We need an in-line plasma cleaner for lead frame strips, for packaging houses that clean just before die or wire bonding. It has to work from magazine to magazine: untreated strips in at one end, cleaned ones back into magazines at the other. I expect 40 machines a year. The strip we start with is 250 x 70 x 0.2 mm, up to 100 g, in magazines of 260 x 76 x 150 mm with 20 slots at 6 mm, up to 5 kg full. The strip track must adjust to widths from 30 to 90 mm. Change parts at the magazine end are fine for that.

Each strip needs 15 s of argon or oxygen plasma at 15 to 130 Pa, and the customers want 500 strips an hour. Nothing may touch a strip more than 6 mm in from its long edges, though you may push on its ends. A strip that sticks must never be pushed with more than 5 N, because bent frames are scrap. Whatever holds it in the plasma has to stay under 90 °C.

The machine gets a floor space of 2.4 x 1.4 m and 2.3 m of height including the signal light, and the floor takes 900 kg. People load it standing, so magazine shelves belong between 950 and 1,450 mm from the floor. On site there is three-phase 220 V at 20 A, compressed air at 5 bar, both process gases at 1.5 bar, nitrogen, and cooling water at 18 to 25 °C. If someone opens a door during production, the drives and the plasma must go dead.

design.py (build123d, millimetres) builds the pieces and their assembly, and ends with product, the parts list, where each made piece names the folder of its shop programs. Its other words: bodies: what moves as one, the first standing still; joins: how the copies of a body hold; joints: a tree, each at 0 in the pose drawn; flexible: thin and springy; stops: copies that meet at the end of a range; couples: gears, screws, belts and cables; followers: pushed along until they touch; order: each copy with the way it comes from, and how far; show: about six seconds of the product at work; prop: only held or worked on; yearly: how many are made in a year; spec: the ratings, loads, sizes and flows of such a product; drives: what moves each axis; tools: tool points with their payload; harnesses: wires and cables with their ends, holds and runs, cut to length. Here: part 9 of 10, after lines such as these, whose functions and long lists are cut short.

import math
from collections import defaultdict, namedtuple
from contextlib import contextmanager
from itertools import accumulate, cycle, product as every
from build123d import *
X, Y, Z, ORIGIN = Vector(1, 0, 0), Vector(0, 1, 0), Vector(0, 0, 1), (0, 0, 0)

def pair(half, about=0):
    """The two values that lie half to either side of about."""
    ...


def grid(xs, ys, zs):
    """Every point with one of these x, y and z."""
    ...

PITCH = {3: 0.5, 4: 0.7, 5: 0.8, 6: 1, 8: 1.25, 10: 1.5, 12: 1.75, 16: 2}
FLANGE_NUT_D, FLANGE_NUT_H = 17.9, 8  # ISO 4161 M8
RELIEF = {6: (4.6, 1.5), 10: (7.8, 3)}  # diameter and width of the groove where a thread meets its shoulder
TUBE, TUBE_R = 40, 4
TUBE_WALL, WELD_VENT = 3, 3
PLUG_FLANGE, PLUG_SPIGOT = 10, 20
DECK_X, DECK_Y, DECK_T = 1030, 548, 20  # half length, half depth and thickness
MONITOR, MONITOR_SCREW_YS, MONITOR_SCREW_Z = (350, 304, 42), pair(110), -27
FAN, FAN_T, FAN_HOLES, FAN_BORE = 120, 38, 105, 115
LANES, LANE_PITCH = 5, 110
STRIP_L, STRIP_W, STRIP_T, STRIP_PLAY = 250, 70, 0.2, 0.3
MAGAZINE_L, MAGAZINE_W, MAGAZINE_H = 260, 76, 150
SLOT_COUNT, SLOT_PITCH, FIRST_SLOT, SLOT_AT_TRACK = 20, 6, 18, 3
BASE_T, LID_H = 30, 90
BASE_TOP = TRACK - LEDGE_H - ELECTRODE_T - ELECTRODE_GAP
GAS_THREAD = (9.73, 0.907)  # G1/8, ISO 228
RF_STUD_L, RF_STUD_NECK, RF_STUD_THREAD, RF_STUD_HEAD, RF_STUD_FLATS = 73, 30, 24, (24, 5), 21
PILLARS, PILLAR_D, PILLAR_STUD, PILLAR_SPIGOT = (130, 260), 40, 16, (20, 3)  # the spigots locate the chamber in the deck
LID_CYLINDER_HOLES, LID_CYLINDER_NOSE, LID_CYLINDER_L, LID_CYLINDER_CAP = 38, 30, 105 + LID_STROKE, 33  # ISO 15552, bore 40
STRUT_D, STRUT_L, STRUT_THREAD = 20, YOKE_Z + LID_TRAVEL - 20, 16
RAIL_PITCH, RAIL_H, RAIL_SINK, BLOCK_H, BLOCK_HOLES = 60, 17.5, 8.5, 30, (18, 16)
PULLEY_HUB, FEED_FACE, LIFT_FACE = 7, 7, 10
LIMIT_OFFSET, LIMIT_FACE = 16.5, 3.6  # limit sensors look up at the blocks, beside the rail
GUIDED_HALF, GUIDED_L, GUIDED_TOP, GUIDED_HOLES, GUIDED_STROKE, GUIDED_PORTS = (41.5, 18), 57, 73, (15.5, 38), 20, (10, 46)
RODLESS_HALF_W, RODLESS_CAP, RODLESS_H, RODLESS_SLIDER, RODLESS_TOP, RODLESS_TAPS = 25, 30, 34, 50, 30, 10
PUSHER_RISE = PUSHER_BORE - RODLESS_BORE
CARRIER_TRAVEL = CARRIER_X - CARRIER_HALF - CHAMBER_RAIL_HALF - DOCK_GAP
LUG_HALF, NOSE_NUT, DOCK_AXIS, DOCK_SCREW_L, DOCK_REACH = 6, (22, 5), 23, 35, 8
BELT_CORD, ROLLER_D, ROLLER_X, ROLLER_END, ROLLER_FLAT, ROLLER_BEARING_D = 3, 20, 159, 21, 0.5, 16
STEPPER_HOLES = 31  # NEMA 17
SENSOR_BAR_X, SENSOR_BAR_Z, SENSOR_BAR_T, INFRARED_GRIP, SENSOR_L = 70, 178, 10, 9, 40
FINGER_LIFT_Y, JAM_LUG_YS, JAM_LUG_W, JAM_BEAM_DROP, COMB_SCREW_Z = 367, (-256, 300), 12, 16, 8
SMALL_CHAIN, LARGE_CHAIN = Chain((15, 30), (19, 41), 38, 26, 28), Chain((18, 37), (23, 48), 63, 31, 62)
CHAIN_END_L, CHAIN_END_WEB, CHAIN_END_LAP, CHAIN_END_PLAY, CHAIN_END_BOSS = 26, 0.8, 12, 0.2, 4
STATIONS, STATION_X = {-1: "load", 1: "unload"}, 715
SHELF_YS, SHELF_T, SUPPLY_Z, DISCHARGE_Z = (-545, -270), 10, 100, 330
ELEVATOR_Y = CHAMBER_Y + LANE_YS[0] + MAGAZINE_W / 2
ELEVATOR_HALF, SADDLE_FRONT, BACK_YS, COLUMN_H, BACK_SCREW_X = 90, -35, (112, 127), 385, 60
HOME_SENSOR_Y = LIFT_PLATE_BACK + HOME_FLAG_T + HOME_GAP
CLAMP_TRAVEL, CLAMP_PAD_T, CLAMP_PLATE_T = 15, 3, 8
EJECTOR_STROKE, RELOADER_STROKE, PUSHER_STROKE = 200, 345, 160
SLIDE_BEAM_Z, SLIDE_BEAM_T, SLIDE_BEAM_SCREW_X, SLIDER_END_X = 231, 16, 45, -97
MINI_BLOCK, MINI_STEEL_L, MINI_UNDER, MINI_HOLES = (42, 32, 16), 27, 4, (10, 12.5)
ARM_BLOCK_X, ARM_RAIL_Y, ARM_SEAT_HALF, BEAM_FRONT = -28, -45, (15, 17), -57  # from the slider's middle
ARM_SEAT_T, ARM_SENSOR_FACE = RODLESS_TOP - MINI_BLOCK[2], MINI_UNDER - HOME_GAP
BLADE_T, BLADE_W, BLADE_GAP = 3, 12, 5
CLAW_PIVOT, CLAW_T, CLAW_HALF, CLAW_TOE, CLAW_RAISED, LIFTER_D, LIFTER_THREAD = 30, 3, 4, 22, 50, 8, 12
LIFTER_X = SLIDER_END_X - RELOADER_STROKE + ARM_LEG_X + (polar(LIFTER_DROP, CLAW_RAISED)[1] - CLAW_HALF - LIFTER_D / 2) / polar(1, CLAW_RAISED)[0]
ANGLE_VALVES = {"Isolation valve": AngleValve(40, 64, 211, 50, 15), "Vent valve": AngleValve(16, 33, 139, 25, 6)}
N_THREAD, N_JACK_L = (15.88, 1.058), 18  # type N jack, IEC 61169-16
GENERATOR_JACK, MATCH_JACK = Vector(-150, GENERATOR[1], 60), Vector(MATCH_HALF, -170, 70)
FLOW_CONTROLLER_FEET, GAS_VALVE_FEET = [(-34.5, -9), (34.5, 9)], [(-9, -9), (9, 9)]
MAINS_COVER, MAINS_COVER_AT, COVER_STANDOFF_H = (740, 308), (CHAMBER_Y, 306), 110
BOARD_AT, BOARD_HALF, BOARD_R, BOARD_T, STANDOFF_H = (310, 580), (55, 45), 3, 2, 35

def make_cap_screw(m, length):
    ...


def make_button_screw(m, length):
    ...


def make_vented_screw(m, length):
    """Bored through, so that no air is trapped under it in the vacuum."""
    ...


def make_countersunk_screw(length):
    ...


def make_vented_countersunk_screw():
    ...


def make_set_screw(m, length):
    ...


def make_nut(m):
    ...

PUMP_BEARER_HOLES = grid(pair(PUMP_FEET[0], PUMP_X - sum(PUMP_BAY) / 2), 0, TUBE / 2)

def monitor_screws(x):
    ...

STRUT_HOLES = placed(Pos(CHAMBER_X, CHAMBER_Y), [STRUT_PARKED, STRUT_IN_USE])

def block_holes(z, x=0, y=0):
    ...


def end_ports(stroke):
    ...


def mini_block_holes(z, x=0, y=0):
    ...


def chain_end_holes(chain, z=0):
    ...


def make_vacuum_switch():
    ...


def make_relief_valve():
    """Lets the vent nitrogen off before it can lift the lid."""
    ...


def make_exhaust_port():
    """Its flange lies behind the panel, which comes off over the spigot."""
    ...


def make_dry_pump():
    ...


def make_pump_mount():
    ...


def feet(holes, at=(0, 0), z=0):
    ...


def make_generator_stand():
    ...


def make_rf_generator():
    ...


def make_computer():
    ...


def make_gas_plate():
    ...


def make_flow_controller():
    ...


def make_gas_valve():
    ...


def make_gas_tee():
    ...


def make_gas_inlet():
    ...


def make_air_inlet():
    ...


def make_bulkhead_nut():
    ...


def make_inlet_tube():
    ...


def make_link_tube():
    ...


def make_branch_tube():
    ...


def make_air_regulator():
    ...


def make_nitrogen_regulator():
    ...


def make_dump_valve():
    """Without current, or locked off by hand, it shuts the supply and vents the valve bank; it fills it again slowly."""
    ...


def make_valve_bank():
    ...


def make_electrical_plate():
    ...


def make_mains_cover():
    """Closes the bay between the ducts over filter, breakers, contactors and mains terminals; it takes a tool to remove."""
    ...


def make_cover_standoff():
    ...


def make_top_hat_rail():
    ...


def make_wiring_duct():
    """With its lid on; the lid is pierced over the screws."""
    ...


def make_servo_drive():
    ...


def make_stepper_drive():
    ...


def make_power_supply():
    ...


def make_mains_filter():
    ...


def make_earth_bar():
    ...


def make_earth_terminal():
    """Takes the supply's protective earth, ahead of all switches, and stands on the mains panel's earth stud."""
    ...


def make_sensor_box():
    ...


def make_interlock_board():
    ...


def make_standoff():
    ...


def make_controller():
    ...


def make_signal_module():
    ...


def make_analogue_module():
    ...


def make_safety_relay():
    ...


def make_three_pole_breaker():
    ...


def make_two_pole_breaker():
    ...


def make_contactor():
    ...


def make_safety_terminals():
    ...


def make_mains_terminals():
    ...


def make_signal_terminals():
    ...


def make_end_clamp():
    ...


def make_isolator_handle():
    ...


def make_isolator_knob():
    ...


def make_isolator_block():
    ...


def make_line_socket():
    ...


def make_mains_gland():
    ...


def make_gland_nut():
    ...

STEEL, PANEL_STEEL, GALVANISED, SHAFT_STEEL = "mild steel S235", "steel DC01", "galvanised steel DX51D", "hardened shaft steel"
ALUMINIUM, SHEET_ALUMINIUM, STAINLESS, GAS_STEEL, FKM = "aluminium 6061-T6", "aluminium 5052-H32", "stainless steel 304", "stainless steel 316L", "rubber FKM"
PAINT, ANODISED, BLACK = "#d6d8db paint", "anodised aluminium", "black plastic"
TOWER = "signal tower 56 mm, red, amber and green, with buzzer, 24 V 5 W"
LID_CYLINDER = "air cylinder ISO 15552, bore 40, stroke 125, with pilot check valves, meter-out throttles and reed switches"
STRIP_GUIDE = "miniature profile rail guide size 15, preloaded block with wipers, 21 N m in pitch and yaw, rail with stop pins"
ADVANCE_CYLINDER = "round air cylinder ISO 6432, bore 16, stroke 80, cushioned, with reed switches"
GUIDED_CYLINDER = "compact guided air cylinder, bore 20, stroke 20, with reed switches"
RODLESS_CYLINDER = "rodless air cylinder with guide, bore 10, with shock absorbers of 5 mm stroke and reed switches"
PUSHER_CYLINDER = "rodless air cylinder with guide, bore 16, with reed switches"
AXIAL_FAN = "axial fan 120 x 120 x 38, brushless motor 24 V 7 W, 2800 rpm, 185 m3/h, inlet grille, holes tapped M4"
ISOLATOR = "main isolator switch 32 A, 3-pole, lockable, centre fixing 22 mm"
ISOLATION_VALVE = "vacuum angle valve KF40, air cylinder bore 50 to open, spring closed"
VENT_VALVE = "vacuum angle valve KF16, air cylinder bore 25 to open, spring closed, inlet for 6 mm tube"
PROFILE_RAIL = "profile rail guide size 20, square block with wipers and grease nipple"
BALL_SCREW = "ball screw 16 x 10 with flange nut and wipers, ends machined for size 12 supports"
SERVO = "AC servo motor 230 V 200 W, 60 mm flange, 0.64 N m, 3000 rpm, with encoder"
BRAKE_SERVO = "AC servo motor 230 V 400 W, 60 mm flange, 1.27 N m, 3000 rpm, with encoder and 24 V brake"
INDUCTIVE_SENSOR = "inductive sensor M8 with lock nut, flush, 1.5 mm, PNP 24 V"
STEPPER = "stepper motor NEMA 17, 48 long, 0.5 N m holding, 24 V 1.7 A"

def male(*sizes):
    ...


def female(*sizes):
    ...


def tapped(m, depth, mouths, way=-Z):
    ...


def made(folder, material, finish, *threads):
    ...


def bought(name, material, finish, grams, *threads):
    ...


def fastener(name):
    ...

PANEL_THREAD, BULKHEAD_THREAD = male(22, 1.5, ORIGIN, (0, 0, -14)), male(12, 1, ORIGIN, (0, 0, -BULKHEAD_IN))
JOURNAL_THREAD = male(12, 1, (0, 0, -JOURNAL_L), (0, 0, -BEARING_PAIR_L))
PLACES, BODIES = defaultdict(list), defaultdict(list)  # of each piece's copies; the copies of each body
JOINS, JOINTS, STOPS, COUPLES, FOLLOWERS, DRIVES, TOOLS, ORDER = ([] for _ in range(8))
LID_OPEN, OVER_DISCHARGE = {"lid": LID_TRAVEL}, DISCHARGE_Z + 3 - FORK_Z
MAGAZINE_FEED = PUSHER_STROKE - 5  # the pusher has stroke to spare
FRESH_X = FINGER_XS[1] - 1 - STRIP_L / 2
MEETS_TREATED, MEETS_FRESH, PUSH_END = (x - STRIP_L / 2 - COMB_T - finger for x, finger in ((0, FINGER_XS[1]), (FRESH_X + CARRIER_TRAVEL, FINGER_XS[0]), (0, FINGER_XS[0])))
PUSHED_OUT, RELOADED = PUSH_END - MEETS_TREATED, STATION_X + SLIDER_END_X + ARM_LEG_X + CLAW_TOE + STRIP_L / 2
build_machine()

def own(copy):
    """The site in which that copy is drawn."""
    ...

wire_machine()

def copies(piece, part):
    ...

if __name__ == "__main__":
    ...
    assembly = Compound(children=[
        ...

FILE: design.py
        *copies("Vacuum switch", make_vacuum_switch()),  # Vacuum switch
        *copies("Relief valve", make_relief_valve()),  # Relief valve
        *copies("Exhaust port", make_exhaust_port()),  # Exhaust port
        *copies("Dry pump", make_dry_pump()),  # Dry pump
        *copies("Pump mount", make_pump_mount()),  # Pump mount
        *copies("Generator stand", make_generator_stand()),  # Generator stand
        *copies("RF generator", make_rf_generator()),  # RF generator
        *copies("Computer", make_computer()),  # Computer
        *copies("Gas plate", make_gas_plate()),  # Gas plate
        *copies("Flow controller", make_flow_controller()),  # Flow controller
        *copies("Gas valve", make_gas_valve()),  # Gas valve
        *copies("Gas tee", make_gas_tee()),  # Gas tee
        *copies("Gas inlet", make_gas_inlet()),  # Gas inlet
        *copies("Air inlet", make_air_inlet()),  # Air inlet
        *copies("Water port", make_air_inlet()),  # Water port
        *copies("Bulkhead nut", make_bulkhead_nut()),  # Bulkhead nut
        *copies("Inlet tube", make_inlet_tube()),  # Inlet tube
        *copies("Link tube", make_link_tube()),  # Link tube
        *copies("Branch tube", make_branch_tube()),  # Branch tube
        *copies("Air regulator", make_air_regulator()),  # Air regulator
        *copies("Dump valve", make_dump_valve()),  # Dump valve
        *copies("Nitrogen regulator", make_nitrogen_regulator()),  # Nitrogen regulator
        *copies("Valve bank", make_valve_bank()),  # Valve bank
        *copies("Electrical plate", make_electrical_plate()),  # Electrical plate
        *copies("Top hat rail", make_top_hat_rail()),  # Top hat rail
        *copies("Wiring duct", make_wiring_duct()),  # Wiring duct
        *copies("Servo drive", make_servo_drive()),  # Servo drive
        *copies("Stepper drive", make_stepper_drive()),  # Stepper drive
        *copies("Mains filter", make_mains_filter()),  # Mains filter
        *copies("Sensor box", make_sensor_box()),  # Sensor box
        *copies("Earth bar", make_earth_bar()),  # Earth bar
        *copies("Earth terminal", make_earth_terminal()),  # Earth terminal
        *copies("Interlock board", make_interlock_board()),  # Interlock board
        *copies("Standoff", make_standoff()),  # Standoff
        *copies("Cover standoff", make_cover_standoff()),  # Cover standoff
        *copies("Mains cover", make_mains_cover()),  # Mains cover
        *copies("Controller", make_controller()),  # Controller
        *copies("Signal module", make_signal_module()),  # Signal module
        *copies("Analogue module", make_analogue_module()),  # Analogue module
        *copies("Safety relay", make_safety_relay()),  # Safety relay
        *copies("Three pole breaker", make_three_pole_breaker()),  # Three pole breaker
        *copies("Two pole breaker", make_two_pole_breaker()),  # Two pole breaker
        *copies("Contactor", make_contactor()),  # Contactor
        *copies("Power supply", make_power_supply()),  # Power supply
        *copies("Mains terminals", make_mains_terminals()),  # Mains terminals
        *copies("Signal terminals", make_signal_terminals()),  # Signal terminals
        *copies("Safety terminals", make_safety_terminals()),  # Safety terminals
        *copies("End clamp", make_end_clamp()),  # End clamp
        *copies("Isolator handle", make_isolator_handle()),  # Isolator handle
        *copies("Isolator knob", make_isolator_knob()),  # Isolator knob
        *copies("Isolator block", make_isolator_block()),  # Isolator block
        *copies("Line socket", make_line_socket()),  # Line socket
        *copies("Mains gland", make_mains_gland()),  # Mains gland
        *copies("Gland nut", make_gland_nut()),  # Gland nut
        *copies("Button screw M3x5", make_button_screw(3, 5)),  # Button screw M3x5
        *copies("Button screw M3x6", make_button_screw(3, 6)),  # Button screw M3x6
        *copies("Button screw M3x8", make_button_screw(3, 8)),  # Button screw M3x8
        *copies("Button screw M4x6", make_button_screw(4, 6)),  # Button screw M4x6
        *copies("Button screw M4x8", make_button_screw(4, 8)),  # Button screw M4x8
        *copies("Button screw M4x10", make_button_screw(4, 10)),  # Button screw M4x10
        *copies("Button screw M5x10", make_button_screw(5, 10)),  # Button screw M5x10
        *copies("Cap screw M3x12", make_cap_screw(3, 12)),  # Cap screw M3x12
        *copies("Cap screw M3x14", make_cap_screw(3, 14)),  # Cap screw M3x14
        *copies("Cap screw M3x16", make_cap_screw(3, 16)),  # Cap screw M3x16
        *copies("Cap screw M3x25", make_cap_screw(3, 25)),  # Cap screw M3x25
        *copies("Cap screw M4x14", make_cap_screw(4, 14)),  # Cap screw M4x14
        *copies("Cap screw M4x16", make_cap_screw(4, 16)),  # Cap screw M4x16
        *copies("Cap screw M4x20", make_cap_screw(4, 20)),  # Cap screw M4x20
        *copies("Cap screw M5x12", make_cap_screw(5, 12)),  # Cap screw M5x12
        *copies("Cap screw M5x16", make_cap_screw(5, 16)),  # Cap screw M5x16
        *copies("Cap screw M5x20", make_cap_screw(5, 20)),  # Cap screw M5x20
        *copies("Cap screw M5x25", make_cap_screw(5, 25)),  # Cap screw M5x25
        *copies("Cap screw M5x30", make_cap_screw(5, 30)),  # Cap screw M5x30
        *copies("Cap screw M5x40", make_cap_screw(5, 40)),  # Cap screw M5x40
        *copies("Cap screw M5x45", make_cap_screw(5, 45)),  # Cap screw M5x45
        *copies("Cap screw M6x16", make_cap_screw(6, 16)),  # Cap screw M6x16
        *copies("Cap screw M6x20", make_cap_screw(6, 20)),  # Cap screw M6x20
        *copies("Cap screw M6x25", make_cap_screw(6, 25)),  # Cap screw M6x25
        *copies("Cap screw M6x30", make_cap_screw(6, 30)),  # Cap screw M6x30
        *copies("Cap screw M6x50", make_cap_screw(6, 50)),  # Cap screw M6x50
        *copies("Cap screw M8x16", make_cap_screw(8, 16)),  # Cap screw M8x16
        *copies("Cap screw M8x20", make_cap_screw(8, 20)),  # Cap screw M8x20
        *copies("Cap screw M8x25", make_cap_screw(8, 25)),  # Cap screw M8x25
        *copies("Cap screw M8x30", make_cap_screw(8, 30)),  # Cap screw M8x30
        *copies("Cap screw M8x35", make_cap_screw(8, 35)),  # Cap screw M8x35
        *copies("Cap screw M8x50", make_cap_screw(8, 50)),  # Cap screw M8x50
        *copies("Cap screw M8x65", make_cap_screw(8, 65)),  # Cap screw M8x65
        *copies("Cap screw M10x35", make_cap_screw(10, 35)),  # Cap screw M10x35
        *copies("Countersunk screw M3x10", make_countersunk_screw(10)),  # Countersunk screw M3x10
        *copies("Nut M4", make_nut(4)),  # Nut M4
        *copies("Nut M5", make_nut(5)),  # Nut M5
        *copies("Nut M8", make_nut(8)),  # Nut M8
        *copies("Set screw M3x5", make_set_screw(3, 5)),  # Set screw M3x5
        *copies("Set screw M4x6", make_set_screw(4, 6)),  # Set screw M4x6
        *copies("Set screw M8x35", make_set_screw(8, DOCK_SCREW_L)),  # Set screw M8x35
        *copies("Vented screw M3x6", make_vented_screw(3, 6)),  # Vented screw M3x6
        *copies("Vented screw M4x10", make_vented_screw(4, 10)),  # Vented screw M4x10
        *copies("Vented screw M5x12", make_vented_screw(5, 12)),  # Vented screw M5x12
        *copies("Vented countersunk screw", make_vented_countersunk_screw()),  # Vented countersunk screw
    ])


def both(axis, value):
    return {f"{name} {axis}": value for name in STATIONS.values()}


def strips(kind, x):
    return {f"{kind} strip {k + 1}": x for k in range(LANES)}


def advance(x):
    return {"conveyor": x, "carrier": x}


def fingers(z):
    return {"infeed fingers": z, "outfeed fingers": z}


def front_doors(angle):
    return {f"{name} door": angle for name in ("load", "chamber", "control", "unload")}


BLADE_MEETS, CLAW_MEETS = BLADE_GAP + (MAGAZINE_L - STRIP_L) / 2, RELOADER_STROKE - RELOADED + PUSHED_OUT + CARRIER_TRAVEL
BELT_FEED = STATION_X + FRESH_X - EJECTOR_STROKE + BLADE_MEETS
CYCLE = [
    (front_doors(115) | {"vent valve": ANGLE_VALVES["Vent valve"].lift}, 0.6),
    (LID_OPEN | {"vent valve": 0} | both("traverse", 4 * LANE_PITCH) | both("lift", -12 * SLOT_PITCH), 0.8),
    (advance(CARRIER_TRAVEL) | {"transfer": CARRIER_TRAVEL + 5} | both("lift", OVER_DISCHARGE), 0.5),
    (fingers(-GUIDED_STROKE), 0.2),
    ({"transfer": MEETS_TREATED}, 0.1),
    ({"transfer": MEETS_FRESH} | strips("treated", MEETS_FRESH - MEETS_TREATED), 0.1),
    ({"transfer": PUSH_END} | strips("treated", PUSHED_OUT) | strips("fresh", PUSH_END - MEETS_FRESH) | both("traverse", SHELF_YS[1] - ELEVATOR_Y), 0.9),
    (fingers(0) | both("clamp", CLAMP_TRAVEL), 0.2),
    ({"transfer": 0} | advance(0) | strips("treated", PUSHED_OUT + CARRIER_TRAVEL) | strips("fresh", -FRESH_X) | both("traverse", 0) | both("clamp", 0), 0.7),
    ({"lid": 0, "outfeed fingers": -GUIDED_STROKE} | both("lift", 0), 0.6),
    ({"isolation valve": ANGLE_VALVES["Isolation valve"].lift, "ejector": BLADE_MEETS, "reloader": CLAW_MEETS}, 0.1),
    ({"ejector": EJECTOR_STROKE, "next strip": EJECTOR_STROKE - BLADE_MEETS, "reloader": RELOADER_STROKE, "treated strip 1": RELOADED}, 0.6),
    ({"ejector": 0, "reloader": 0, "next strip": STATION_X + FRESH_X, "belts": round(360 * BELT_FEED / (math.pi * (ROLLER_D + BELT_CORD)))} | both("pusher", MAGAZINE_FEED) | both("magazine", MAGAZINE_FEED), 0.7),
    (front_doors(0), 0.5),
]
FAN_ANGLES = [round(360 * time) for time in accumulate(seconds for _, seconds in CYCLE)]


def flow(medium, bar, bore, inlet, outlet, valve=None):
    """From a point in one copy to a point in another, by way of an angle valve if there is one."""
    ends = {word: own(copy).point(at) for word, (copy, at) in (("in", inlet), ("out", outlet))}
    return {"of": medium, "bar": bar, "bore": bore, **ends} | ({"open": {valve.lower(): ANGLE_VALVES[valve].lift}, "shut": {valve.lower(): 0}} if valve else {})


product = {
    "name": "In-line strip plasma cleaner",
    "yearly": 40,
    "pieces": {
        "Foot nut": {"bought": "ISO4035 M16"},
        "Earth stud": bought("earthing weld stud M5 x 16, flange 12, steel 4.8, copper plated", STEEL, "copper", 3.2, male(5, 0.8, (0, 0, 2), (0, 0, 16))),
        "Weld stud": bought("weld stud M5 x 16, flange 12, steel 4.8, copper plated", STEEL, "copper", 3.2, male(5, 0.8, (0, 0, 2), (0, 0, 16))),
        "Cable clamp": bought("cable clamp DIN 3016, 14 x 15, for M5", "steel", "zinc steel", 9),
        "Corner post": made("corner_post", STEEL, PAINT),
        "Post plug": made("post_plug", STEEL, PAINT, *tapped(16, PLUG_FLANGE + PLUG_SPIGOT, [(0, 0, PLUG_FLANGE)])),
        "Front sill": made("front_sill", STEEL, PAINT),
        "Rear sill": made("rear_sill", STEEL, PAINT),
        "End sill": made("end_sill", STEEL, PAINT),
        "Front waist rail": made("front_waist_rail", STEEL, PAINT),
        "Rear waist rail": made("rear_waist_rail", STEEL, PAINT),
        "End waist rail": made("end_waist_rail", STEEL, PAINT),
        "Front head rail": made("front_head_rail", STEEL, PAINT),
        "Rear head rail": made("rear_head_rail", STEEL, PAINT),
        "End head rail": made("end_head_rail", STEEL, PAINT),
        "Lower mullion": made("lower_mullion", STEEL, PAINT),
        "Upper mullion": made("upper_mullion", STEEL, PAINT),
        "Cross member": made("cross_member", STEEL, PAINT),
        "Deck member": made("deck_member", STEEL, PAINT),
        "Deck pad": made("deck_pad", STEEL, PAINT),
        "Pump bearer": made("pump_bearer", STEEL, PAINT, *tapped(8, TUBE_WALL, PUMP_BEARER_HOLES)),
        "Castor pad": made("castor_pad", STEEL, PAINT),
        "Panel lug": made("panel_lug", STEEL, PAINT),
        "Foot bush": made("foot_bush", STEEL, PAINT, *tapped(16, TUBE, [(0, 0, TUBE)])),
        "Floor": made("floor", PANEL_STEEL, PAINT),
        "Roof": made("roof", PANEL_STEEL, PAINT),
        "Lifting eye": bought("eye bolt DIN580 M16, 700 kg, steel C15E, zinc-plated", "steel", "zinc steel", 280, male(16, 2, ORIGIN, (0, 0, -27))),
        "Foot base": bought("levelling foot M16 x 70, base 90, 800 kg", "pa6", BLACK, 130),
        "Foot stud": bought("levelling foot M16 x 70, base 90, 800 kg", "steel", "zinc steel", 230, male(16, 2, (0, 0, 66), (0, 0, 136))),
        "Castor fork": bought("low machine swivel castor, top plate 88 x 88, 75 x 50 nylon, 300 kg", "steel", "blackened steel", 620),
        "Castor wheel": bought("low machine swivel castor, top plate 88 x 88, 75 x 50 nylon, 300 kg", "pa6", BLACK, 220),
        "Load door": made("load_door", PANEL_STEEL, PAINT),
        "Chamber door": made("chamber_door", PANEL_STEEL, PAINT),
        "Unload door": made("unload_door", PANEL_STEEL, PAINT),
        "End door": made("end_door", PANEL_STEEL, PAINT),
        "Control door": made("control_door", PANEL_STEEL, PAINT),
        "Lower door": made("lower_door", PANEL_STEEL, PAINT),
        "Stop door": made("stop_door", PANEL_STEEL, PAINT),
        "Front fan door": made("front_fan_door", PANEL_STEEL, PAINT),
        "Rear fan door": made("rear_fan_door", PANEL_STEEL, PAINT),
        "Gas door": made("gas_door", PANEL_STEEL, PAINT),
        "Service door": made("service_door", PANEL_STEEL, PAINT),
        "Narrow panel": made("narrow_panel", PANEL_STEEL, PAINT),
        "Load panel": made("load_panel", PANEL_STEEL, PAINT),
        "Unload panel": made("unload_panel", PANEL_STEEL, PAINT),
        "Mains panel": made("mains_panel", PANEL_STEEL, PAINT),
        "Exhaust panel": made("exhaust_panel", PANEL_STEEL, PAINT),
        "Vent panel": made("vent_panel", PANEL_STEEL, PAINT),
        "Inlet panel": made("inlet_panel", PANEL_STEEL, PAINT),
        "Load pane": made("load_pane", "PC", "clear"),
        "Chamber pane": made("chamber_pane", "PC", "clear"),
        "Unload pane": made("unload_pane", "PC", "clear"),
        "End pane": made("end_pane", "PC", "clear"),
        "Nameplate": made("nameplate", SHEET_ALUMINIUM, "#6f8096 paint"),
        "Door pull": bought("flush door pull 112 x 48, clip-in", "pa6", BLACK, 35),
        "Pivot bush": bought("flanged nylon bush 6 x 8 x 4, flange 13 x 2.5", "pa6", "white plastic", 0.4),
        "Pivot screw": bought("shoulder screw 6 x 5, M5, 12.9", "steel", "blackened steel", 4, male(5, 0.8, ORIGIN, (0, 0, -8))),
        "Panel spacer": bought("flanged nylon bush 5.3 x 8 x 4.5, flange 13 x 3", "pa6", "white plastic", 0.4),
        "Door catch": bought("magnetic door catch 66 x 18 with interlock switch, 60 N, 2 contacts 24 V", "abs", BLACK, 40),
        "Keyboard flap": made("keyboard_flap", PANEL_STEEL, PAINT),
        "Flap lip": made("flap_lip", PANEL_STEEL, PAINT),
        "Flap quadrant": made("flap_quadrant", PANEL_STEEL, PAINT),
        "Stay screw": bought("shoulder screw 6 x 7, M5, 12.9", "steel", "blackened steel", 4.5, male(5, 0.8, ORIGIN, (0, 0, -8))),
        "Console cover": made("console_cover", PANEL_STEEL, PAINT),
        "Console grommet": bought("split rubber grommet for a 25 hole in 1.5 sheet, bore 17", "rubber", "black rubber", 4),
        "Keyboard": bought("compact USB keyboard with touch pad, 5 V", "abs", BLACK, 420),
        "Monitor": bought("open-frame touch monitor 17 inch, 24 V 25 W", "steel and glass", "#dce8f7 plastic", 3200, *tapped(4, 9, monitor_screws(-MONITOR[0] / 2), X), *tapped(4, 9, monitor_screws(MONITOR[0] / 2), -X)),
        "Monitor bracket": made("monitor_bracket", PANEL_STEEL, PAINT),
        "Reset button": bought("push button 22 mm, momentary, 1 NO, yellow, lit 24 V", "pa6", "chrome", 27, PANEL_THREAD),
        "Reset cap": bought("push button 22 mm, momentary, 1 NO, yellow, lit 24 V", "pc", "#d8c21e plastic", 3),
        "Stop button": bought("push button 22 mm, momentary, 1 NC, red, lit 24 V", "pa6", "chrome", 27, PANEL_THREAD),
        "Stop cap": bought("push button 22 mm, momentary, 1 NC, red, lit 24 V", "pc", "#a3141c plastic", 3),
        "Start button": bought("push button 22 mm, momentary, 1 NO, green, lit 24 V", "pa6", "chrome", 27, PANEL_THREAD),
        "Start cap": bought("push button 22 mm, momentary, 1 NO, green, lit 24 V", "pc", "#159447 plastic", 3),
        "Enabling button": bought("push button 22 mm, momentary, 2 NO, blue, lit 24 V", "pa6", "chrome", 27, PANEL_THREAD),
        "Enabling cap": bought("push button 22 mm, momentary, 2 NO, blue, lit 24 V", "pc", "#1e5aa8 plastic", 3),
        "Key switch": bought("set-up mode lock, slim body, 22 mm hole, maintained, 1 NO + 1 NC, 24 V", "zinc", "chrome", 52, PANEL_THREAD),
        "Key barrel": bought("set-up mode lock, slim body, 22 mm hole, maintained, 1 NO + 1 NC, 24 V", "zinc", "chrome", 8),
        "Power button": bought("twin push button 22 mm, on and off, 1 NO + 1 NC", "pa6", BLACK, 40, PANEL_THREAD),
        "Power off key": bought("twin push button 22 mm, on and off, 1 NO + 1 NC", "pa6", "#a3141c plastic", 3),
        "Panel nut": bought("panel nut M22 x 1.5", "pa6", "grey plastic", 4, female(22, 1.5, ORIGIN, (0, 0, 6))),
        "Emergency stop": bought("one-piece emergency stop mushroom, slim body, latching, 2 NC, 24 V, with lead", "pa6", BLACK, 38, PANEL_THREAD),
        "Mushroom head": bought("one-piece emergency stop mushroom, slim body, latching, 2 NC, 24 V, with lead", "pa6", "#c8281e plastic", 18),
        "Stop shroud": bought("guard shroud for a 22 mm emergency stop, 88 across", "pa6", "#e0b414 plastic", 35),
        "Fan impeller": bought(AXIAL_FAN, "PBT-GF30 V0", BLACK, 80),
        "Fan": bought(AXIAL_FAN, "aluminium", "black paint", 300, *tapped(4, 6, grid(pair(FAN_HOLES / 2), pair(FAN_HOLES / 2), 0))),
        "Fan guard": bought("wire finger guard for a 120 fan", "steel", "chrome", 40),
        "Tower base": bought(TOWER, "pc", "#d8d8d8 plastic", 220, PANEL_THREAD),
        "Green lamp": bought(TOWER, "pc", "#0c8a55 plastic", 70),
        "Amber lamp": bought(TOWER, "pc", "#f0820f plastic", 70),
        "Red lamp": bought(TOWER, "pc", "#b01c34 plastic", 70),
        "Deck": made("deck", "aluminium tooling plate", "aluminium", *tapped(10, DECK_T, STRUT_HOLES)),
        "Chamber base": made("chamber_base", ALUMINIUM, "aluminium", *tapped(10, 18, grid(pair(PILLARS[0]), pair(PILLARS[1]), -BASE_T), Z)),
        "Cooling tube": made("cooling_tube", "copper", "copper"),
        "Water union": bought("straight union, compression 5/16 inch to push-in 8 mm, for water, 10 bar", "brass", "nickel", 28),
        "Chamber lid": made("chamber_lid", ALUMINIUM, "aluminium"),
        "Lid seal": bought("O-ring 597 x 5.33, FKM", FKM, "black rubber", 78),
        "RF gasket": bought("conductive RF gasket, cord 2.5 x 2000, silver-aluminium filled silicone", "silicone", "grey rubber", 20),
        "Insulator seal": {"bought": "ORING 30x2.5", "material": FKM},
        "Stud seal": {"bought": "ORING 12x2.5", "material": FKM},
        "Port seal": {"bought": "ORING 48x2.5", "material": FKM},
        "Viewport seal": {"bought": "ORING 34x2.5", "material": FKM},
        "Shower plate": made("shower_plate", ALUMINIUM, "aluminium"),
        "Viewport glass": bought("quartz window 46 x 5 with RF mesh", "quartz glass", "clear", 18),
        "Viewport ring": made("viewport_ring", ALUMINIUM, ANODISED),
        "Viewport cushion": bought("flat gasket 34 x 46 x 1.5, FKM", FKM, "black rubber", 2),
        "Lid gas fitting": bought("compression fitting 6 mm to G1/8 with FKM seal, 316L", "stainless steel 316", "stainless", 35, male(*GAS_THREAD, ORIGIN, (0, 0, -7))),
        "Electrode": made("electrode", ALUMINIUM, "aluminium"),
        "Heat bridge": made("heat_bridge", "ceramic Al2O3", "white ceramic"),
        "Gap pad": bought("thermal gap pad 60 x 160 x 1, soft, free of silicone, 3 W/m K, vacuum grade, adhesive on one face", FKM, "grey rubber", 25),
        "Dark space shield": made("dark_space_shield", SHEET_ALUMINIUM, "aluminium"),
        "Shield spacer": bought("round spacer 10 x 3.4 x 7.5, bare aluminium", "aluminium", "aluminium", 1.5),
        "Insulator": made("insulator", "ceramic Al2O3", "white ceramic"),
        "Insulator collar": made("insulator_collar", "PEEK", "#c9b893 plastic"),
        "RF stud": made("rf_stud", "copper", "silver", male(8, 1.25, (0, 0, RF_STUD_THREAD - RF_STUD_L), (0, 0, -RF_STUD_L))),
        "Disc spring": bought("disc spring washer DIN 2093 A 16 x 8.2 x 0.9, 1000 N, stainless", "stainless spring steel 301", "stainless", 1.1),
        "Flange nut": bought("flange nut M8 without teeth, ISO 4161, brass, silver plated", "brass", "silver", 8, female(8, PITCH[8], ORIGIN, (0, 0, FLANGE_NUT_H))),
        "RF strap": made("rf_strap", "copper", "copper"),
        "RF plug": made("rf_plug", "brass C360", "silver"),
        "RF shield": made("rf_shield", SHEET_ALUMINIUM, "aluminium"),
        "Port screen": made("port_screen", STAINLESS, "stainless"),
        "Port flange": made("port_flange", STAINLESS, "stainless"),
        "Port tube": made("port_tube", STAINLESS, "stainless"),
        "Pillar": made("pillar", ALUMINIUM, ANODISED, male(10, 1.5, (0, 0, BASE_TOP - BASE_T + RELIEF[10][1]), (0, 0, BASE_TOP - BASE_T + PILLAR_STUD))),
        "Chamber rail": made("chamber_rail", STAINLESS, "stainless"),
        "Nut bar": made("nut_bar", STAINLESS, "stainless"),
        "Matching network": bought("automatic RF matching network 13.56 MHz 1000 W, 24 V, air cooled", "aluminium", "aluminium", 4500, male(*N_THREAD, MATCH_JACK, MATCH_JACK + X * N_JACK_L)),
        "Contact ring": bought("RF contact finger ring 76 x 48, 5 high when free, beryllium copper, conductive adhesive back", "beryllium copper", "silver", 4) | {"flexible": True},
        "Thermostat": bought("bimetal thermostat with M4 stud, opens at 50 C, 24 V", "brass", "nickel", 8, male(4, 0.7, ORIGIN, (0, 0, -6))),
        "Coax plug": bought("coax plug type N, 50 ohm, for RG-393 cable", "brass", "nickel", 45, female(*N_THREAD, ORIGIN, (0, 0, -7))),
        "Lid beam": made("lid_beam", ALUMINIUM, ANODISED),
        "Lid yoke": made("lid_yoke", ALUMINIUM, ANODISED),
        "Guide rod": made("guide_rod", SHAFT_STEEL, "chrome"),
        "Push rod": made("push_rod", STAINLESS, "stainless"),
        "Lid strut": made("lid_strut", "stainless steel 303", "stainless", male(10, 1.5, (0, 0, -RELIEF[10][1]), (0, 0, -STRUT_THREAD))),
        "Ball bush": bought("linear ball bush 20 x 32 x 80, long, oval flange, 1400 N", "bearing steel", "ground steel", 250),
        "Lid cylinder": bought(LID_CYLINDER, "aluminium", ANODISED, 850, *tapped(6, 16, grid(pair(LID_CYLINDER_HOLES / 2), pair(LID_CYLINDER_HOLES / 2), 0))),
        "Lid piston": bought(LID_CYLINDER, "steel C45", "chrome", 400, male(12, 1.25, ORIGIN, (0, 0, 24))),
        "Traverse rail": bought(PROFILE_RAIL, "bearing steel", "ground steel", 1680),
        "Transfer rail": bought(PROFILE_RAIL, "bearing steel", "ground steel", 1590),
        "Advance rail": bought(PROFILE_RAIL, "bearing steel", "ground steel", 355),
        "Rail block": bought(PROFILE_RAIL, "bearing steel", "ground steel", 300, *tapped(5, 6, block_holes(BLOCK_H))),
        "Traverse screw": bought(BALL_SCREW, "bearing steel", "bright steel", 1000, JOURNAL_THREAD),
        "Transfer screw": bought(BALL_SCREW, "bearing steel", "bright steel", 800, JOURNAL_THREAD),
        "Lift screw": bought(BALL_SCREW, "bearing steel", "bright steel", 610, JOURNAL_THREAD),
        "Ball nut": bought(BALL_SCREW, "bearing steel", "grey steel", 241),
        "Fixed support": bought("fixed screw support BK12, angular contact bearing pair", "steel C45", "blackened steel", 361),

        "Fixed bearing": bought("fixed screw support BK12, angular contact bearing pair", "bearing steel", "ground steel", 39),
        "Free support": bought("free screw support BF12, deep groove bearing", "steel C45", "blackened steel", 258),
        "Free bearing": bought("free screw support BF12, deep groove bearing", "bearing steel", "ground steel", 20),
        "Flanged support": bought("fixed screw support FK12, angular contact bearing pair", "steel C45", "blackened steel", 230),
        "Flanged bearing": bought("fixed screw support FK12, angular contact bearing pair", "bearing steel", "ground steel", 39),
        "Foot bearing outer": {"bought": "BEARING 6000"},
        "Foot bearing inner": {"bought": "BEARING 6000"},
        "Lock nut": bought("bearing lock nut M12 x 1", "steel C45", "blackened steel", 12, female(12, 1, ORIGIN, (0, 0, 7))),
        "Screw buffer": made("screw_buffer", "rubber PU", "#c98a2b plastic"),
        "Shaft buffer": made("shaft_buffer", "rubber PU", "#c98a2b plastic"),
        "Coupling": bought("bellows coupling 4.5 N m, 32 x 40, clamp hubs bored 14 and 10", "aluminium", "aluminium", 58),
        "Servo case": bought(SERVO, "aluminium and steel", "black paint", 780),
        "Servo shaft": bought(SERVO, "steel C45", "steel", 120),
        "Lift servo case": bought(BRAKE_SERVO, "aluminium and steel", "black paint", 1440),
        "Lift servo shaft": bought(BRAKE_SERVO, "steel C45", "steel", 120),
        "Motor plate": made("motor_plate", ALUMINIUM, ANODISED),
        "Nut bracket": made("nut_bracket", ALUMINIUM, ANODISED),
        "Limit sensor": bought(INDUCTIVE_SENSOR, "stainless steel", "stainless", 15, male(8, 1, ORIGIN, (0, 0, -LIMIT_FACE - DECK_T))),
        "Home sensor": bought(INDUCTIVE_SENSOR, "stainless steel", "stainless", 15, male(8, 1, ORIGIN, (0, 0, HOME_SENSOR_Y - BACK_YS[1]))),
        "Overload sensor": bought(INDUCTIVE_SENSOR, "stainless steel", "stainless", 15, male(8, 1, ORIGIN, (0, 0, -ARM_SENSOR_FACE - SLIDE_BEAM_T))),
        "Full sensor": bought("flat photoelectric sensor 28 x 16 x 4.5, convergent beam, 2 to 25 mm, PNP 24 V", "ABS", BLACK, 5),
        "Infrared sensor": bought("infrared sensor M8 with lock nut, diffuse, 50 mm, PNP 24 V", "stainless steel", "stainless", 15, male(8, 1, ORIGIN, (0, 0, -INFRARED_GRIP))),
        "Gap sensor": bought("photoelectric sensor M8 with lock nut, spot 1 mm, background suppression, 200 mm, PNP 24 V", "stainless steel", "stainless", 15, male(8, 1, ORIGIN, (0, 0, -INFRARED_GRIP))),
        "Jam sensor": bought("through-beam sensor head M4 with lock nut, aperture 1 mm, 1000 mm, PNP 24 V", "stainless steel", "stainless", 2, male(4, 0.7, ORIGIN, (0, 0, -JAM_LUG_W))),
        "Guided cylinder": bought(GUIDED_CYLINDER, "aluminium", ANODISED, 420),
        "Guided piston": bought(GUIDED_CYLINDER, "steel C45", "chrome", 290, *tapped(5, 10, grid(pair(GUIDED_HOLES[0]), 0, 0))),
        "Ejector cylinder": bought(RODLESS_CYLINDER, "aluminium", ANODISED, 560, *tapped(5, 5, end_ports(EJECTOR_STROKE), -X)),
        "Reloader cylinder": bought(RODLESS_CYLINDER, "aluminium", ANODISED, 800, *tapped(5, 5, end_ports(RELOADER_STROKE), -X)),
        "Throttle": bought("meter-out throttle M5, swivel body, push-in 4 mm, needle with lock nut", "brass", "nickel", 9, male(5, 0.8, ORIGIN, (0, 0, -4))),
        "Ejector rail": bought(STRIP_GUIDE, "bearing steel", "ground steel", 265),
        "Reloader rail": bought(STRIP_GUIDE, "bearing steel", "ground steel", 425),
        "Arm block": bought(STRIP_GUIDE, "bearing steel", "ground steel", 60, *tapped(3, 4, mini_block_holes(MINI_BLOCK[2]))),
        "Pusher cylinder": bought(PUSHER_CYLINDER, "aluminium", ANODISED, 700),
        "Pusher slider": bought(PUSHER_CYLINDER, "aluminium", "black anodised", 100, *tapped(4, 9, grid(pair(RODLESS_TAPS), 0, RODLESS_TOP + PUSHER_RISE))),
        "Rodless slider": bought(RODLESS_CYLINDER, "aluminium", "black anodised", 80, *tapped(4, 9, grid(pair(RODLESS_TAPS), 0, RODLESS_TOP))),
        "Carrier plate": made("carrier_plate", ALUMINIUM, ANODISED),
        "Advance cylinder": bought(ADVANCE_CYLINDER, "stainless steel 304", "stainless", 100, male(16, 1.5, ORIGIN, (0, 0, 17))),
        "Advance piston": bought(ADVANCE_CYLINDER, "stainless steel 303", "chrome", 40, male(6, 1, ORIGIN, (0, 0, 16))),
        "Nose bracket": made("nose_bracket", ALUMINIUM, ANODISED),
        "Nose nut": bought("mounting nut M16 x 1.5 for ISO 6432 cylinders", "steel", "zinc steel", 8, female(16, 1.5, ORIGIN, (0, 0, NOSE_NUT[1]))),
        "Rod nut": fastener("ISO4035 M6"),
        "Dock bracket": made("dock_bracket", ALUMINIUM, ANODISED),
        "Advance lug": made("advance_lug", ALUMINIUM, ANODISED),
        "Carrier side": made("carrier_side", ALUMINIUM, ANODISED),
        "Conveyor side": made("conveyor_side", ALUMINIUM, ANODISED),
        "Cross bar": made("cross_bar", ALUMINIUM, ANODISED),
        "Sensor bar": made("sensor_bar", ALUMINIUM, ANODISED),
        "Carrier rail": made("carrier_rail", STAINLESS, "stainless"),
        "Conveyor rail": made("conveyor_rail", STAINLESS, "stainless"),
        "Drive roller": made("drive_roller", "stainless steel 303", "stainless"),
        "Idle roller": made("idle_roller", "stainless steel 303", "stainless"),
        "Roller bearing outer": bought("flanged ball bearing F688, 8 x 16 x 5", "bearing steel", "ground steel", 3),
        "Roller bearing inner": bought("flanged ball bearing F688, 8 x 16 x 5", "bearing steel", "ground steel", 1.5),
        "Lane belt": bought("round drive belt 3 mm, antistatic, welded endless, 668 long", "rubber PU", "#2f8f4e plastic", 5.7),
        "Stepper case": bought(STEPPER, "aluminium and steel", "black paint", 366, *tapped(3, 4.5, grid(pair(STEPPER_HOLES / 2), pair(STEPPER_HOLES / 2), 0))),
        "Stepper shaft": bought(STEPPER, "stainless steel 303", "ground steel", 20),
        "Feed pulley": bought("timing pulley GT2, 20 teeth, 6 mm belt, bore 5", "aluminium", "aluminium", 6, female(3, 0.5, (2.5, 0, PULLEY_HUB / 2), (8, 0, PULLEY_HUB / 2))),
        "Feed belt": bought("timing belt round-tooth 2 mm, 6 wide, endless, 158 long, 79 teeth", "rubber", "black rubber", 1.2) | {"flexible": True},
        "Strip": bought("copper lead frame strip 250 x 70 x 0.2", "copper", "copper", 22) | {"prop": True},
        "Transfer carriage": made("transfer_carriage", ALUMINIUM, ANODISED),
        "Finger post": made("finger_post", ALUMINIUM, ANODISED),
        "Cylinder dowel": {"bought": "ISO2338 4x16"},
        "Finger bar": made("finger_bar", ALUMINIUM, ANODISED),
        "Finger comb": made("finger_comb", "stainless spring steel 301", "stainless"),
        "Comb backing": made("comb_backing", ALUMINIUM, ANODISED),
        "Chain tray": made("chain_tray", STAINLESS, "stainless"),
        "Tow bracket": made("tow_bracket", STAINLESS, "stainless"),
        "Transfer chain": bought("drag chain 15 x 30 inside, R 38, travel 440", "pa6", BLACK, 125),
        "Transfer chain end": bought("steel end bracket for drag chain 15 x 30, tapped M4", "steel", "zinc steel", 30, *tapped(4, CHAIN_END_BOSS, chain_end_holes(SMALL_CHAIN))),
        "Saddle": made("saddle", ALUMINIUM, ANODISED),
        "Gap bracket": made("gap_bracket", ALUMINIUM, ANODISED),
        "Lift shaft": made("lift_shaft", SHAFT_STEEL, "chrome"),
        "Column plate": made("column_plate", ALUMINIUM, ANODISED),
        "Top plate": made("top_plate", ALUMINIUM, ANODISED),
        "Tension plate": made("tension_plate", STAINLESS, "stainless"),
        "Screw pulley": bought("timing pulley HTD 5M, 24 teeth, 9 mm belt, bore 10 with keyway", "aluminium", "aluminium", 45, female(4, 0.7, (5, 0, PULLEY_HUB / 2), (14, 0, PULLEY_HUB / 2))),
        "Motor pulley": bought("timing pulley HTD 5M, 24 teeth, 9 mm belt, bore 14 with keyway", "aluminium", "aluminium", 41, female(4, 0.7, (7, 0, PULLEY_HUB / 2), (14, 0, PULLEY_HUB / 2))),
        "Motor key": bought("parallel key DIN 6885 A 5 x 5 x 12", "steel C45", "bright steel", 2.1),
        "Screw key": bought("parallel key DIN 6885 A 3 x 3 x 12", "steel C45", "bright steel", 0.8),
        "Lift belt": bought("timing belt round-tooth 5 mm, 9 wide, endless, 375 long, 75 teeth", "rubber", "black rubber", 13) | {"flexible": True},
        "Belt guard": made("belt_guard", STAINLESS, "stainless"),
        "Lift plate": made("lift_plate", ALUMINIUM, ANODISED),
        "Home flag": made("home_flag", GALVANISED, "zinc steel"),
        "Locating plate": made("locating_plate", ALUMINIUM, ANODISED),
        "Clamp plate": made("clamp_plate", ALUMINIUM, ANODISED),
        "Clamp pad": made("clamp_pad", "rubber PU", "#c98a2b plastic"),
        "Magazine": bought("slotted aluminium magazine 260 x 76 x 150, 20 slots", "aluminium", "#3f7fc4 anodised aluminium", 1250) | {"prop": True},
        "Elevator chain": bought("drag chain 18 x 37 inside, R 63, travel 580", "pa6", BLACK, 240),
        "Elevator chain end": bought("steel end bracket for drag chain 18 x 37, tapped M4", "steel", "zinc steel", 37, *tapped(4, CHAIN_END_BOSS, chain_end_holes(LARGE_CHAIN))),
        "Load tow bar": made("load_tow_bar", STAINLESS, "stainless"),
        "Unload tow bar": made("unload_tow_bar", STAINLESS, "stainless"),
        "Ejector beam": made("ejector_beam", ALUMINIUM, ANODISED),
        "Reloader beam": made("reloader_beam", ALUMINIUM, ANODISED, *tapped(6, 14, [(LIFTER_X, BEAM_FRONT, 0)], Y)),
        "Arm driver": made("arm_driver", GALVANISED, "zinc steel"),
        "Arm seat": made("arm_seat", ALUMINIUM, ANODISED),
        "Overload magnet": bought("AlNiCo pot magnet 8 x 12, shielded, holding force 4 N", "steel", "zinc steel", 4.5),
        "Slide arm": made("slide_arm", ALUMINIUM, ANODISED),
        "Blade hanger": made("blade_hanger", ALUMINIUM, ANODISED),
        "Ejector blade": made("ejector_blade", "stainless steel 420", "stainless"),
        "Claw hanger": made("claw_hanger", ALUMINIUM, ANODISED),
        "Claw": made("claw", STAINLESS, "stainless"),
        "Claw pivot": {"bought": "ISO2338 4x30"},
        "Claw rest pin": {"bought": "ISO2338 3x30"},
        "Claw lifter": made("claw_lifter", "stainless steel 303", "stainless", male(6, 1, (0, 0, -RELIEF[6][1]), (0, 0, -LIFTER_THREAD))),
        "Shelf wall": made("shelf_wall", ALUMINIUM, ANODISED),
        "Supply shelf": made("supply_shelf", ALUMINIUM, ANODISED),
        "Discharge shelf": made("discharge_shelf", ALUMINIUM, ANODISED),
        "Stop bar": made("stop_bar", STAINLESS, "stainless"),
        "Magazine guide": made("magazine_guide", STAINLESS, "stainless"),
        "Thumb screw": bought("knurled thumb screw DIN464 M5 x 10, stainless A2", "stainless steel 304", "stainless", 16, male(5, 0.8, ORIGIN, (0, 0, -10))),
        "Pusher post": made("pusher_post", ALUMINIUM, ANODISED),
        "Pusher plate": made("pusher_plate", STAINLESS, "stainless"),
        "Large weld flange": bought("vacuum flange with weld stub KF40, 30 long", "stainless steel 304", "stainless", 75),
        "Small weld flange": bought("vacuum flange with weld stub KF16, 30 long", "stainless steel 304", "stainless", 37),
        "Large centring ring": bought("centering ring KF40, stainless with FKM O-ring", FKM, "black rubber", 11),
        "Exhaust centring ring": bought("centering ring KF25, stainless with FKM O-ring", FKM, "black rubber", 7),
        "Small centring ring": bought("centering ring KF16, stainless with FKM O-ring", FKM, "black rubber", 5),
        "Large clamp jaw": bought("two-jaw wing nut clamp for 40 mm small flanges", "aluminium", "aluminium", 34),
        "Large clamp nut jaw": bought("two-jaw wing nut clamp for 40 mm small flanges", "aluminium", "aluminium", 44),
        "Exhaust clamp jaw": bought("two-jaw wing nut clamp for 25 mm small flanges", "aluminium", "aluminium", 26),
        "Exhaust clamp nut jaw": bought("two-jaw wing nut clamp for 25 mm small flanges", "aluminium", "aluminium", 36),
        "Small clamp jaw": bought("two-jaw wing nut clamp for 16 mm small flanges", "aluminium", "aluminium", 20),
        "Small clamp nut jaw": bought("two-jaw wing nut clamp for 16 mm small flanges", "aluminium", "aluminium", 30),
        "Manifold tube": made("manifold_tube", STAINLESS, "stainless"),
        "Isolation valve": bought(ISOLATION_VALVE, "stainless steel 304", "stainless", 1100),
        "Isolation poppet": bought(ISOLATION_VALVE, "stainless steel 304", "stainless", 115),
        "Vent valve": bought(VENT_VALVE, "stainless steel 304", "stainless", 280),
        "Vent poppet": bought(VENT_VALVE, "stainless steel 304", "stainless", 20),
        "Pump elbow": bought("long-radius foreline bend, 90 degrees, KF40 ends", "stainless steel 304", "stainless", 260),
        "Pump hose": bought("vacuum bellows hose KF40, 150 long", "stainless steel 316", "stainless", 150),
        "Exhaust hose": bought("vacuum bellows hose KF25, 350 long", "stainless steel 316", "stainless", 150),
        "Capacitance gauge": bought("capacitance gauge KF16, 10 mbar, 24 V 1 W", "stainless steel 304", "grey paint", 337),
        "Vacuum switch": bought("vacuum switch KF16, two contacts: under 100 mbar and at atmosphere, 24 V", "stainless steel 304", "stainless", 140),
        "Relief valve": bought("overpressure relief valve KF16, opens at 20 mbar over atmosphere, FKM seat", "stainless steel 304", "stainless", 120),
        "Exhaust port": made("exhaust_port", STAINLESS, "stainless"),
        "Dry pump": bought("dry multi-stage vacuum pump 110 m3/h, air cooled, inlet KF40, 220 V 1500 W", "painted steel cabinet, cast iron pump", "#e4e4e0 paint", 75000),
        "Pump mount": bought("rubber buffer mount 40 x 30 M8, stud 23 mm and tapped hole", "rubber NR", "black rubber", 75, male(8, 1.25, ORIGIN, (0, 0, -23)), female(8, 1.25, (0, 0, 30), (0, 0, 21))),
        "Generator stand": made("generator_stand", PANEL_STEEL, PAINT),
        "RF generator": bought("RF generator 13.56 MHz 1000 W, 50 ohm, air cooled, 220 V 1700 W", "aluminium and electronics", "dark grey paint", 18000, male(*N_THREAD, GENERATOR_JACK, GENERATOR_JACK + Y * N_JACK_L)),
        "Computer": bought("fanless industrial computer, 24 V 60 W", "aluminium and electronics", "black anodised", 3200),
        "Gas plate": made("gas_plate", GALVANISED, "zinc steel"),
        "Flow controller": bought("mass flow controller 3000 sccm, 6 mm compression ends, 24 V", "stainless steel 316", "stainless", 736, *tapped(4, 7, feet(FLOW_CONTROLLER_FEET), Z)),
        "Gas valve": bought("gas diaphragm valve, air to open, 6 mm compression ends", "stainless steel 316", "stainless", 231, *tapped(4, 7, feet(GAS_VALVE_FEET), Z)),
        "Gas tee": bought("compression tee 6 mm, 316L", "stainless steel 316", "stainless", 75),
        "Gas inlet": bought("bulkhead compression union 6 mm, 316L", "stainless steel 316", "stainless", 60, BULKHEAD_THREAD),
        "Air inlet": bought("bulkhead push-in union 8 mm", "brass", "nickel", 25, BULKHEAD_THREAD),
        "Water port": bought("bulkhead push-in union 8 mm, for water, 10 bar", "brass", "nickel", 25, BULKHEAD_THREAD),
        "Bulkhead nut": bought("panel nut M12 x 1, stainless A2", "stainless steel 304", "stainless", 5, female(12, 1, ORIGIN, (0, 0, 5))),
        "Inlet tube": made("inlet_tube", GAS_STEEL, "stainless"),
        "Link tube": made("link_tube", GAS_STEEL, "stainless"),
        "Branch tube": made("branch_tube", GAS_STEEL, "stainless"),
        "Air regulator": bought("air filter regulator G1/4 with gauge and pressure switch, 800 L/min", "aluminium", "light grey paint", 380),
        "Dump valve": bought("soft-start and exhaust solenoid valve 3/2, G1/4, monitored, lockable, 24 V 2 W", "aluminium", "light grey paint", 400),
        "Nitrogen regulator": bought("nitrogen regulator G1/4 with gauge, 0.2 to 2 bar", "aluminium", "light grey paint", 260),
        "Valve bank": bought("pneumatic valve bank, 11 solenoid valves 5/3 and 4 of 3/2, 2 sandwich regulators, 24 V DC, two M23 sockets", "aluminium", "light grey paint", 1900),
        "Electrical plate": made("electrical_plate", GALVANISED, "zinc steel"),
        "Top hat rail": bought("top-hat rail EN 60715 35 x 7.5, 540 long", "steel", "zinc steel", 185),
        "Wiring duct": bought("slotted wiring duct 60 x 80 with lid, 720 long", "pvc", "grey plastic", 330),
        "Servo drive": bought("servo drive 0.4 kW, 230 V, 2.8 A, with 24 V logic supply, safe torque off and dynamic brake, 40 x 168 x 170", "pc-abs v0", "dark grey plastic", 1000),
        "Stepper drive": bought("stepper drive 24 V, 3 A, 34 x 124 x 86", "aluminium", "black paint", 250),
        "Mains filter": bought("mains filter 3-phase 250 V 20 A", "steel", "nickel", 1300),
        "Sensor box": bought("passive junction box, 8 x M8 4-pole, 24 V, with moulded trunk lead", "pa6", BLACK, 130),
        "Earth bar": bought("earth bar, brass, 7 ways", "brass", "brass", 190),
        "Earth terminal": bought("PE terminal block, brass, 2 ways of 10 mm2, for an M5 stud", "brass", "brass", 40),
        "Interlock board": made("interlock_board", "FR4", "green plastic"),
        "Standoff": bought("hexagon standoff M3 x 35, male and female, brass", "brass", "nickel", 7.7, male(3, 0.5, ORIGIN, (0, 0, -6)), *tapped(3, 5.5, [(0, 0, STANDOFF_H)])),
        "Cover standoff": bought("hexagon standoff M4 x 110, male and female, steel", "steel", "zinc steel", 47, male(4, 0.7, ORIGIN, (0, 0, -8)), *tapped(4, 10, [(0, 0, COVER_STANDOFF_H)])),
        "Mains cover": made("mains_cover", SHEET_ALUMINIUM, "aluminium"),
        "Controller": bought("PLC CPU with two bus ports, 32 in, 16 out, 130 wide, 24 V", "pc v0", "light grey plastic", 520),
        "Signal module": bought("PLC input and output module, 16 in, 16 out, 70 wide, 24 V", "pc v0", "light grey plastic", 310),
        "Analogue module": bought("PLC analogue module, 6 in, 4 out, 45 wide, 24 V", "pc v0", "light grey plastic", 200),
        "Safety relay": bought("PLC safety relay of four modules, 28 in, 10 out, 90 wide, 24 V", "pc v0", "yellow plastic", 640),
        "Three pole breaker": bought("circuit breaker 3-pole C16 400 V", "PA6-GF30 V0", "light grey plastic", 300),
        "Two pole breaker": bought("circuit breaker 2-pole C10 400 V", "PA6-GF30 V0", "light grey plastic", 200),
        "Contactor": bought("safety contactor with mirror contact, three poles of 25 A, 24 V coil", "PA6-GF30 V0", "dark grey plastic", 254),
        "Power supply": bought("panel-mount power supply 24 V 20 A 480 W", "aluminium", "aluminium", 1039),
        "Mains terminals": bought("two-tier rail terminals 4 mm2 32 A with bridges, block of 36", "PA6-GF30 V0", "grey plastic", 570),
        "Signal terminals": bought("two-tier rail terminals 4 mm2 24 A, each outlet fused 2 A or 4 A, block of 30", "PA6-GF30 V0", "grey plastic", 400),
        "Safety terminals": bought("two-tier rail terminals 2.5 mm2 24 A with bridges, block of 20", "PA6-GF30 V0", "grey plastic", 220),
        "End clamp": bought("end clamp for a 35 mm rail, spring clip", "PA6-GF30 V0", "grey plastic", 15),
        "Isolator handle": bought(ISOLATOR, "pa6", "yellow plastic", 40, PANEL_THREAD),
        "Isolator knob": bought(ISOLATOR, "pa6", "#c8281e plastic", 30),
        "Isolator block": bought("main isolator contact block 32 A, 3-pole, 400 V", "pa6", "grey plastic", 190, female(22, 1.5, ORIGIN, (0, 0, -14))),
        "Line socket": bought("line handshake socket, SMEMA 14-pin circular, with lead", "pa6", BLACK, 18, PANEL_THREAD),
        "Mains gland": bought("cable gland M25 x 1.5, for 11 to 17 mm cable", "pa6", BLACK, 22, male(25, 1.5, ORIGIN, (0, 0, -10))),
        "Gland nut": bought("gland nut M25 x 1.5", "pa6", BLACK, 4, female(25, 1.5, ORIGIN, (0, 0, 6))),
        "Button screw M3x5": fastener("ISO7380 M3x5"),
        "Button screw M3x6": fastener("ISO7380 M3x6"),
        "Button screw M3x8": fastener("ISO7380 M3x8"),
        "Button screw M4x6": fastener("ISO7380 M4x6"),
        "Button screw M4x8": fastener("ISO7380 M4x8"),
        "Button screw M4x10": fastener("ISO7380 M4x10"),
        "Button screw M5x10": fastener("ISO7380 M5x10"),
        "Cap screw M3x12": fastener("ISO4762 M3x12"),
        "Cap screw M3x14": fastener("ISO4762 M3x14"),
        "Cap screw M3x16": fastener("ISO4762 M3x16"),
        "Cap screw M3x25": fastener("ISO4762 M3x25"),
        "Cap screw M4x14": fastener("ISO4762 M4x14"),
        "Cap screw M4x16": fastener("ISO4762 M4x16"),
        "Cap screw M4x20": fastener("ISO4762 M4x20"),
        "Cap screw M5x12": fastener("ISO4762 M5x12"),
        "Cap screw M5x16": fastener("ISO4762 M5x16"),
        "Cap screw M5x20": fastener("ISO4762 M5x20"),
        "Cap screw M5x25": fastener("ISO4762 M5x25"),
        "Cap screw M5x30": fastener("ISO4762 M5x30"),
        "Cap screw M5x40": fastener("ISO4762 M5x40"),
        "Cap screw M5x45": fastener("ISO4762 M5x45"),
        "Cap screw M6x16": fastener("ISO4762 M6x16"),
        "Cap screw M6x20": fastener("ISO4762 M6x20"),
        "Cap screw M6x25": fastener("ISO4762 M6x25"),
        "Cap screw M6x30": fastener("ISO4762 M6x30"),
        "Cap screw M6x50": fastener("ISO4762 M6x50"),
        "Cap screw M8x16": fastener("ISO4762 M8x16"),
        "Cap screw M8x20": fastener("ISO4762 M8x20"),
        "Cap screw M8x25": fastener("ISO4762 M8x25"),
        "Cap screw M8x30": fastener("ISO4762 M8x30"),
        "Cap screw M8x35": fastener("ISO4762 M8x35"),
        "Cap screw M8x50": fastener("ISO4762 M8x50"),
        "Cap screw M8x65": fastener("ISO4762 M8x65"),
        "Cap screw M10x35": fastener("ISO4762 M10x35"),
        "Countersunk screw M3x10": fastener("ISO10642 M3x10"),
        "Nut M4": fastener("ISO4032 M4"),
        "Nut M5": fastener("ISO4032 M5"),
        "Nut M8": fastener("ISO4032 M8"),
        "Set screw M3x5": fastener("ISO4026 M3x5"),
        "Set screw M4x6": fastener("ISO4026 M4x6"),
        "Set screw M8x35": fastener("ISO4026 M8x35"),
        "Vented screw M3x6": bought("vented vacuum screw M3 x 6, button head, stainless A4", "stainless steel 316", "stainless", 0.5, male(3, 0.5, ORIGIN, (0, 0, -6))),
        "Vented screw M4x10": bought("vented vacuum screw M4 x 10, button head, stainless A4", "stainless steel 316", "stainless", 1.3, male(4, 0.7, ORIGIN, (0, 0, -10))),
        "Vented screw M5x12": bought("vented vacuum screw M5 x 12, button head, stainless A4", "stainless steel 316", "stainless", 2.6, male(5, 0.8, ORIGIN, (0, 0, -12))),
        "Vented countersunk screw": bought("vented vacuum screw M3 x 16, countersunk, stainless A4", "stainless steel 316", "stainless", 0.8, male(3, 0.5, (0, 0, -2), (0, 0, -16))),
    },
    "bodies": dict(BODIES),
    "joins": JOINS,
    "joints": JOINTS,
    "stops": STOPS,
    "couples": COUPLES,
    "followers": FOLLOWERS,
    "drives": DRIVES,
    "tools": TOOLS,
    "order": ORDER,
    "show": [{"move": move | {"front fan": angle, "rear fan": angle}, "seconds": seconds} for (move, seconds), angle in zip(CYCLE, FAN_ANGLES)],
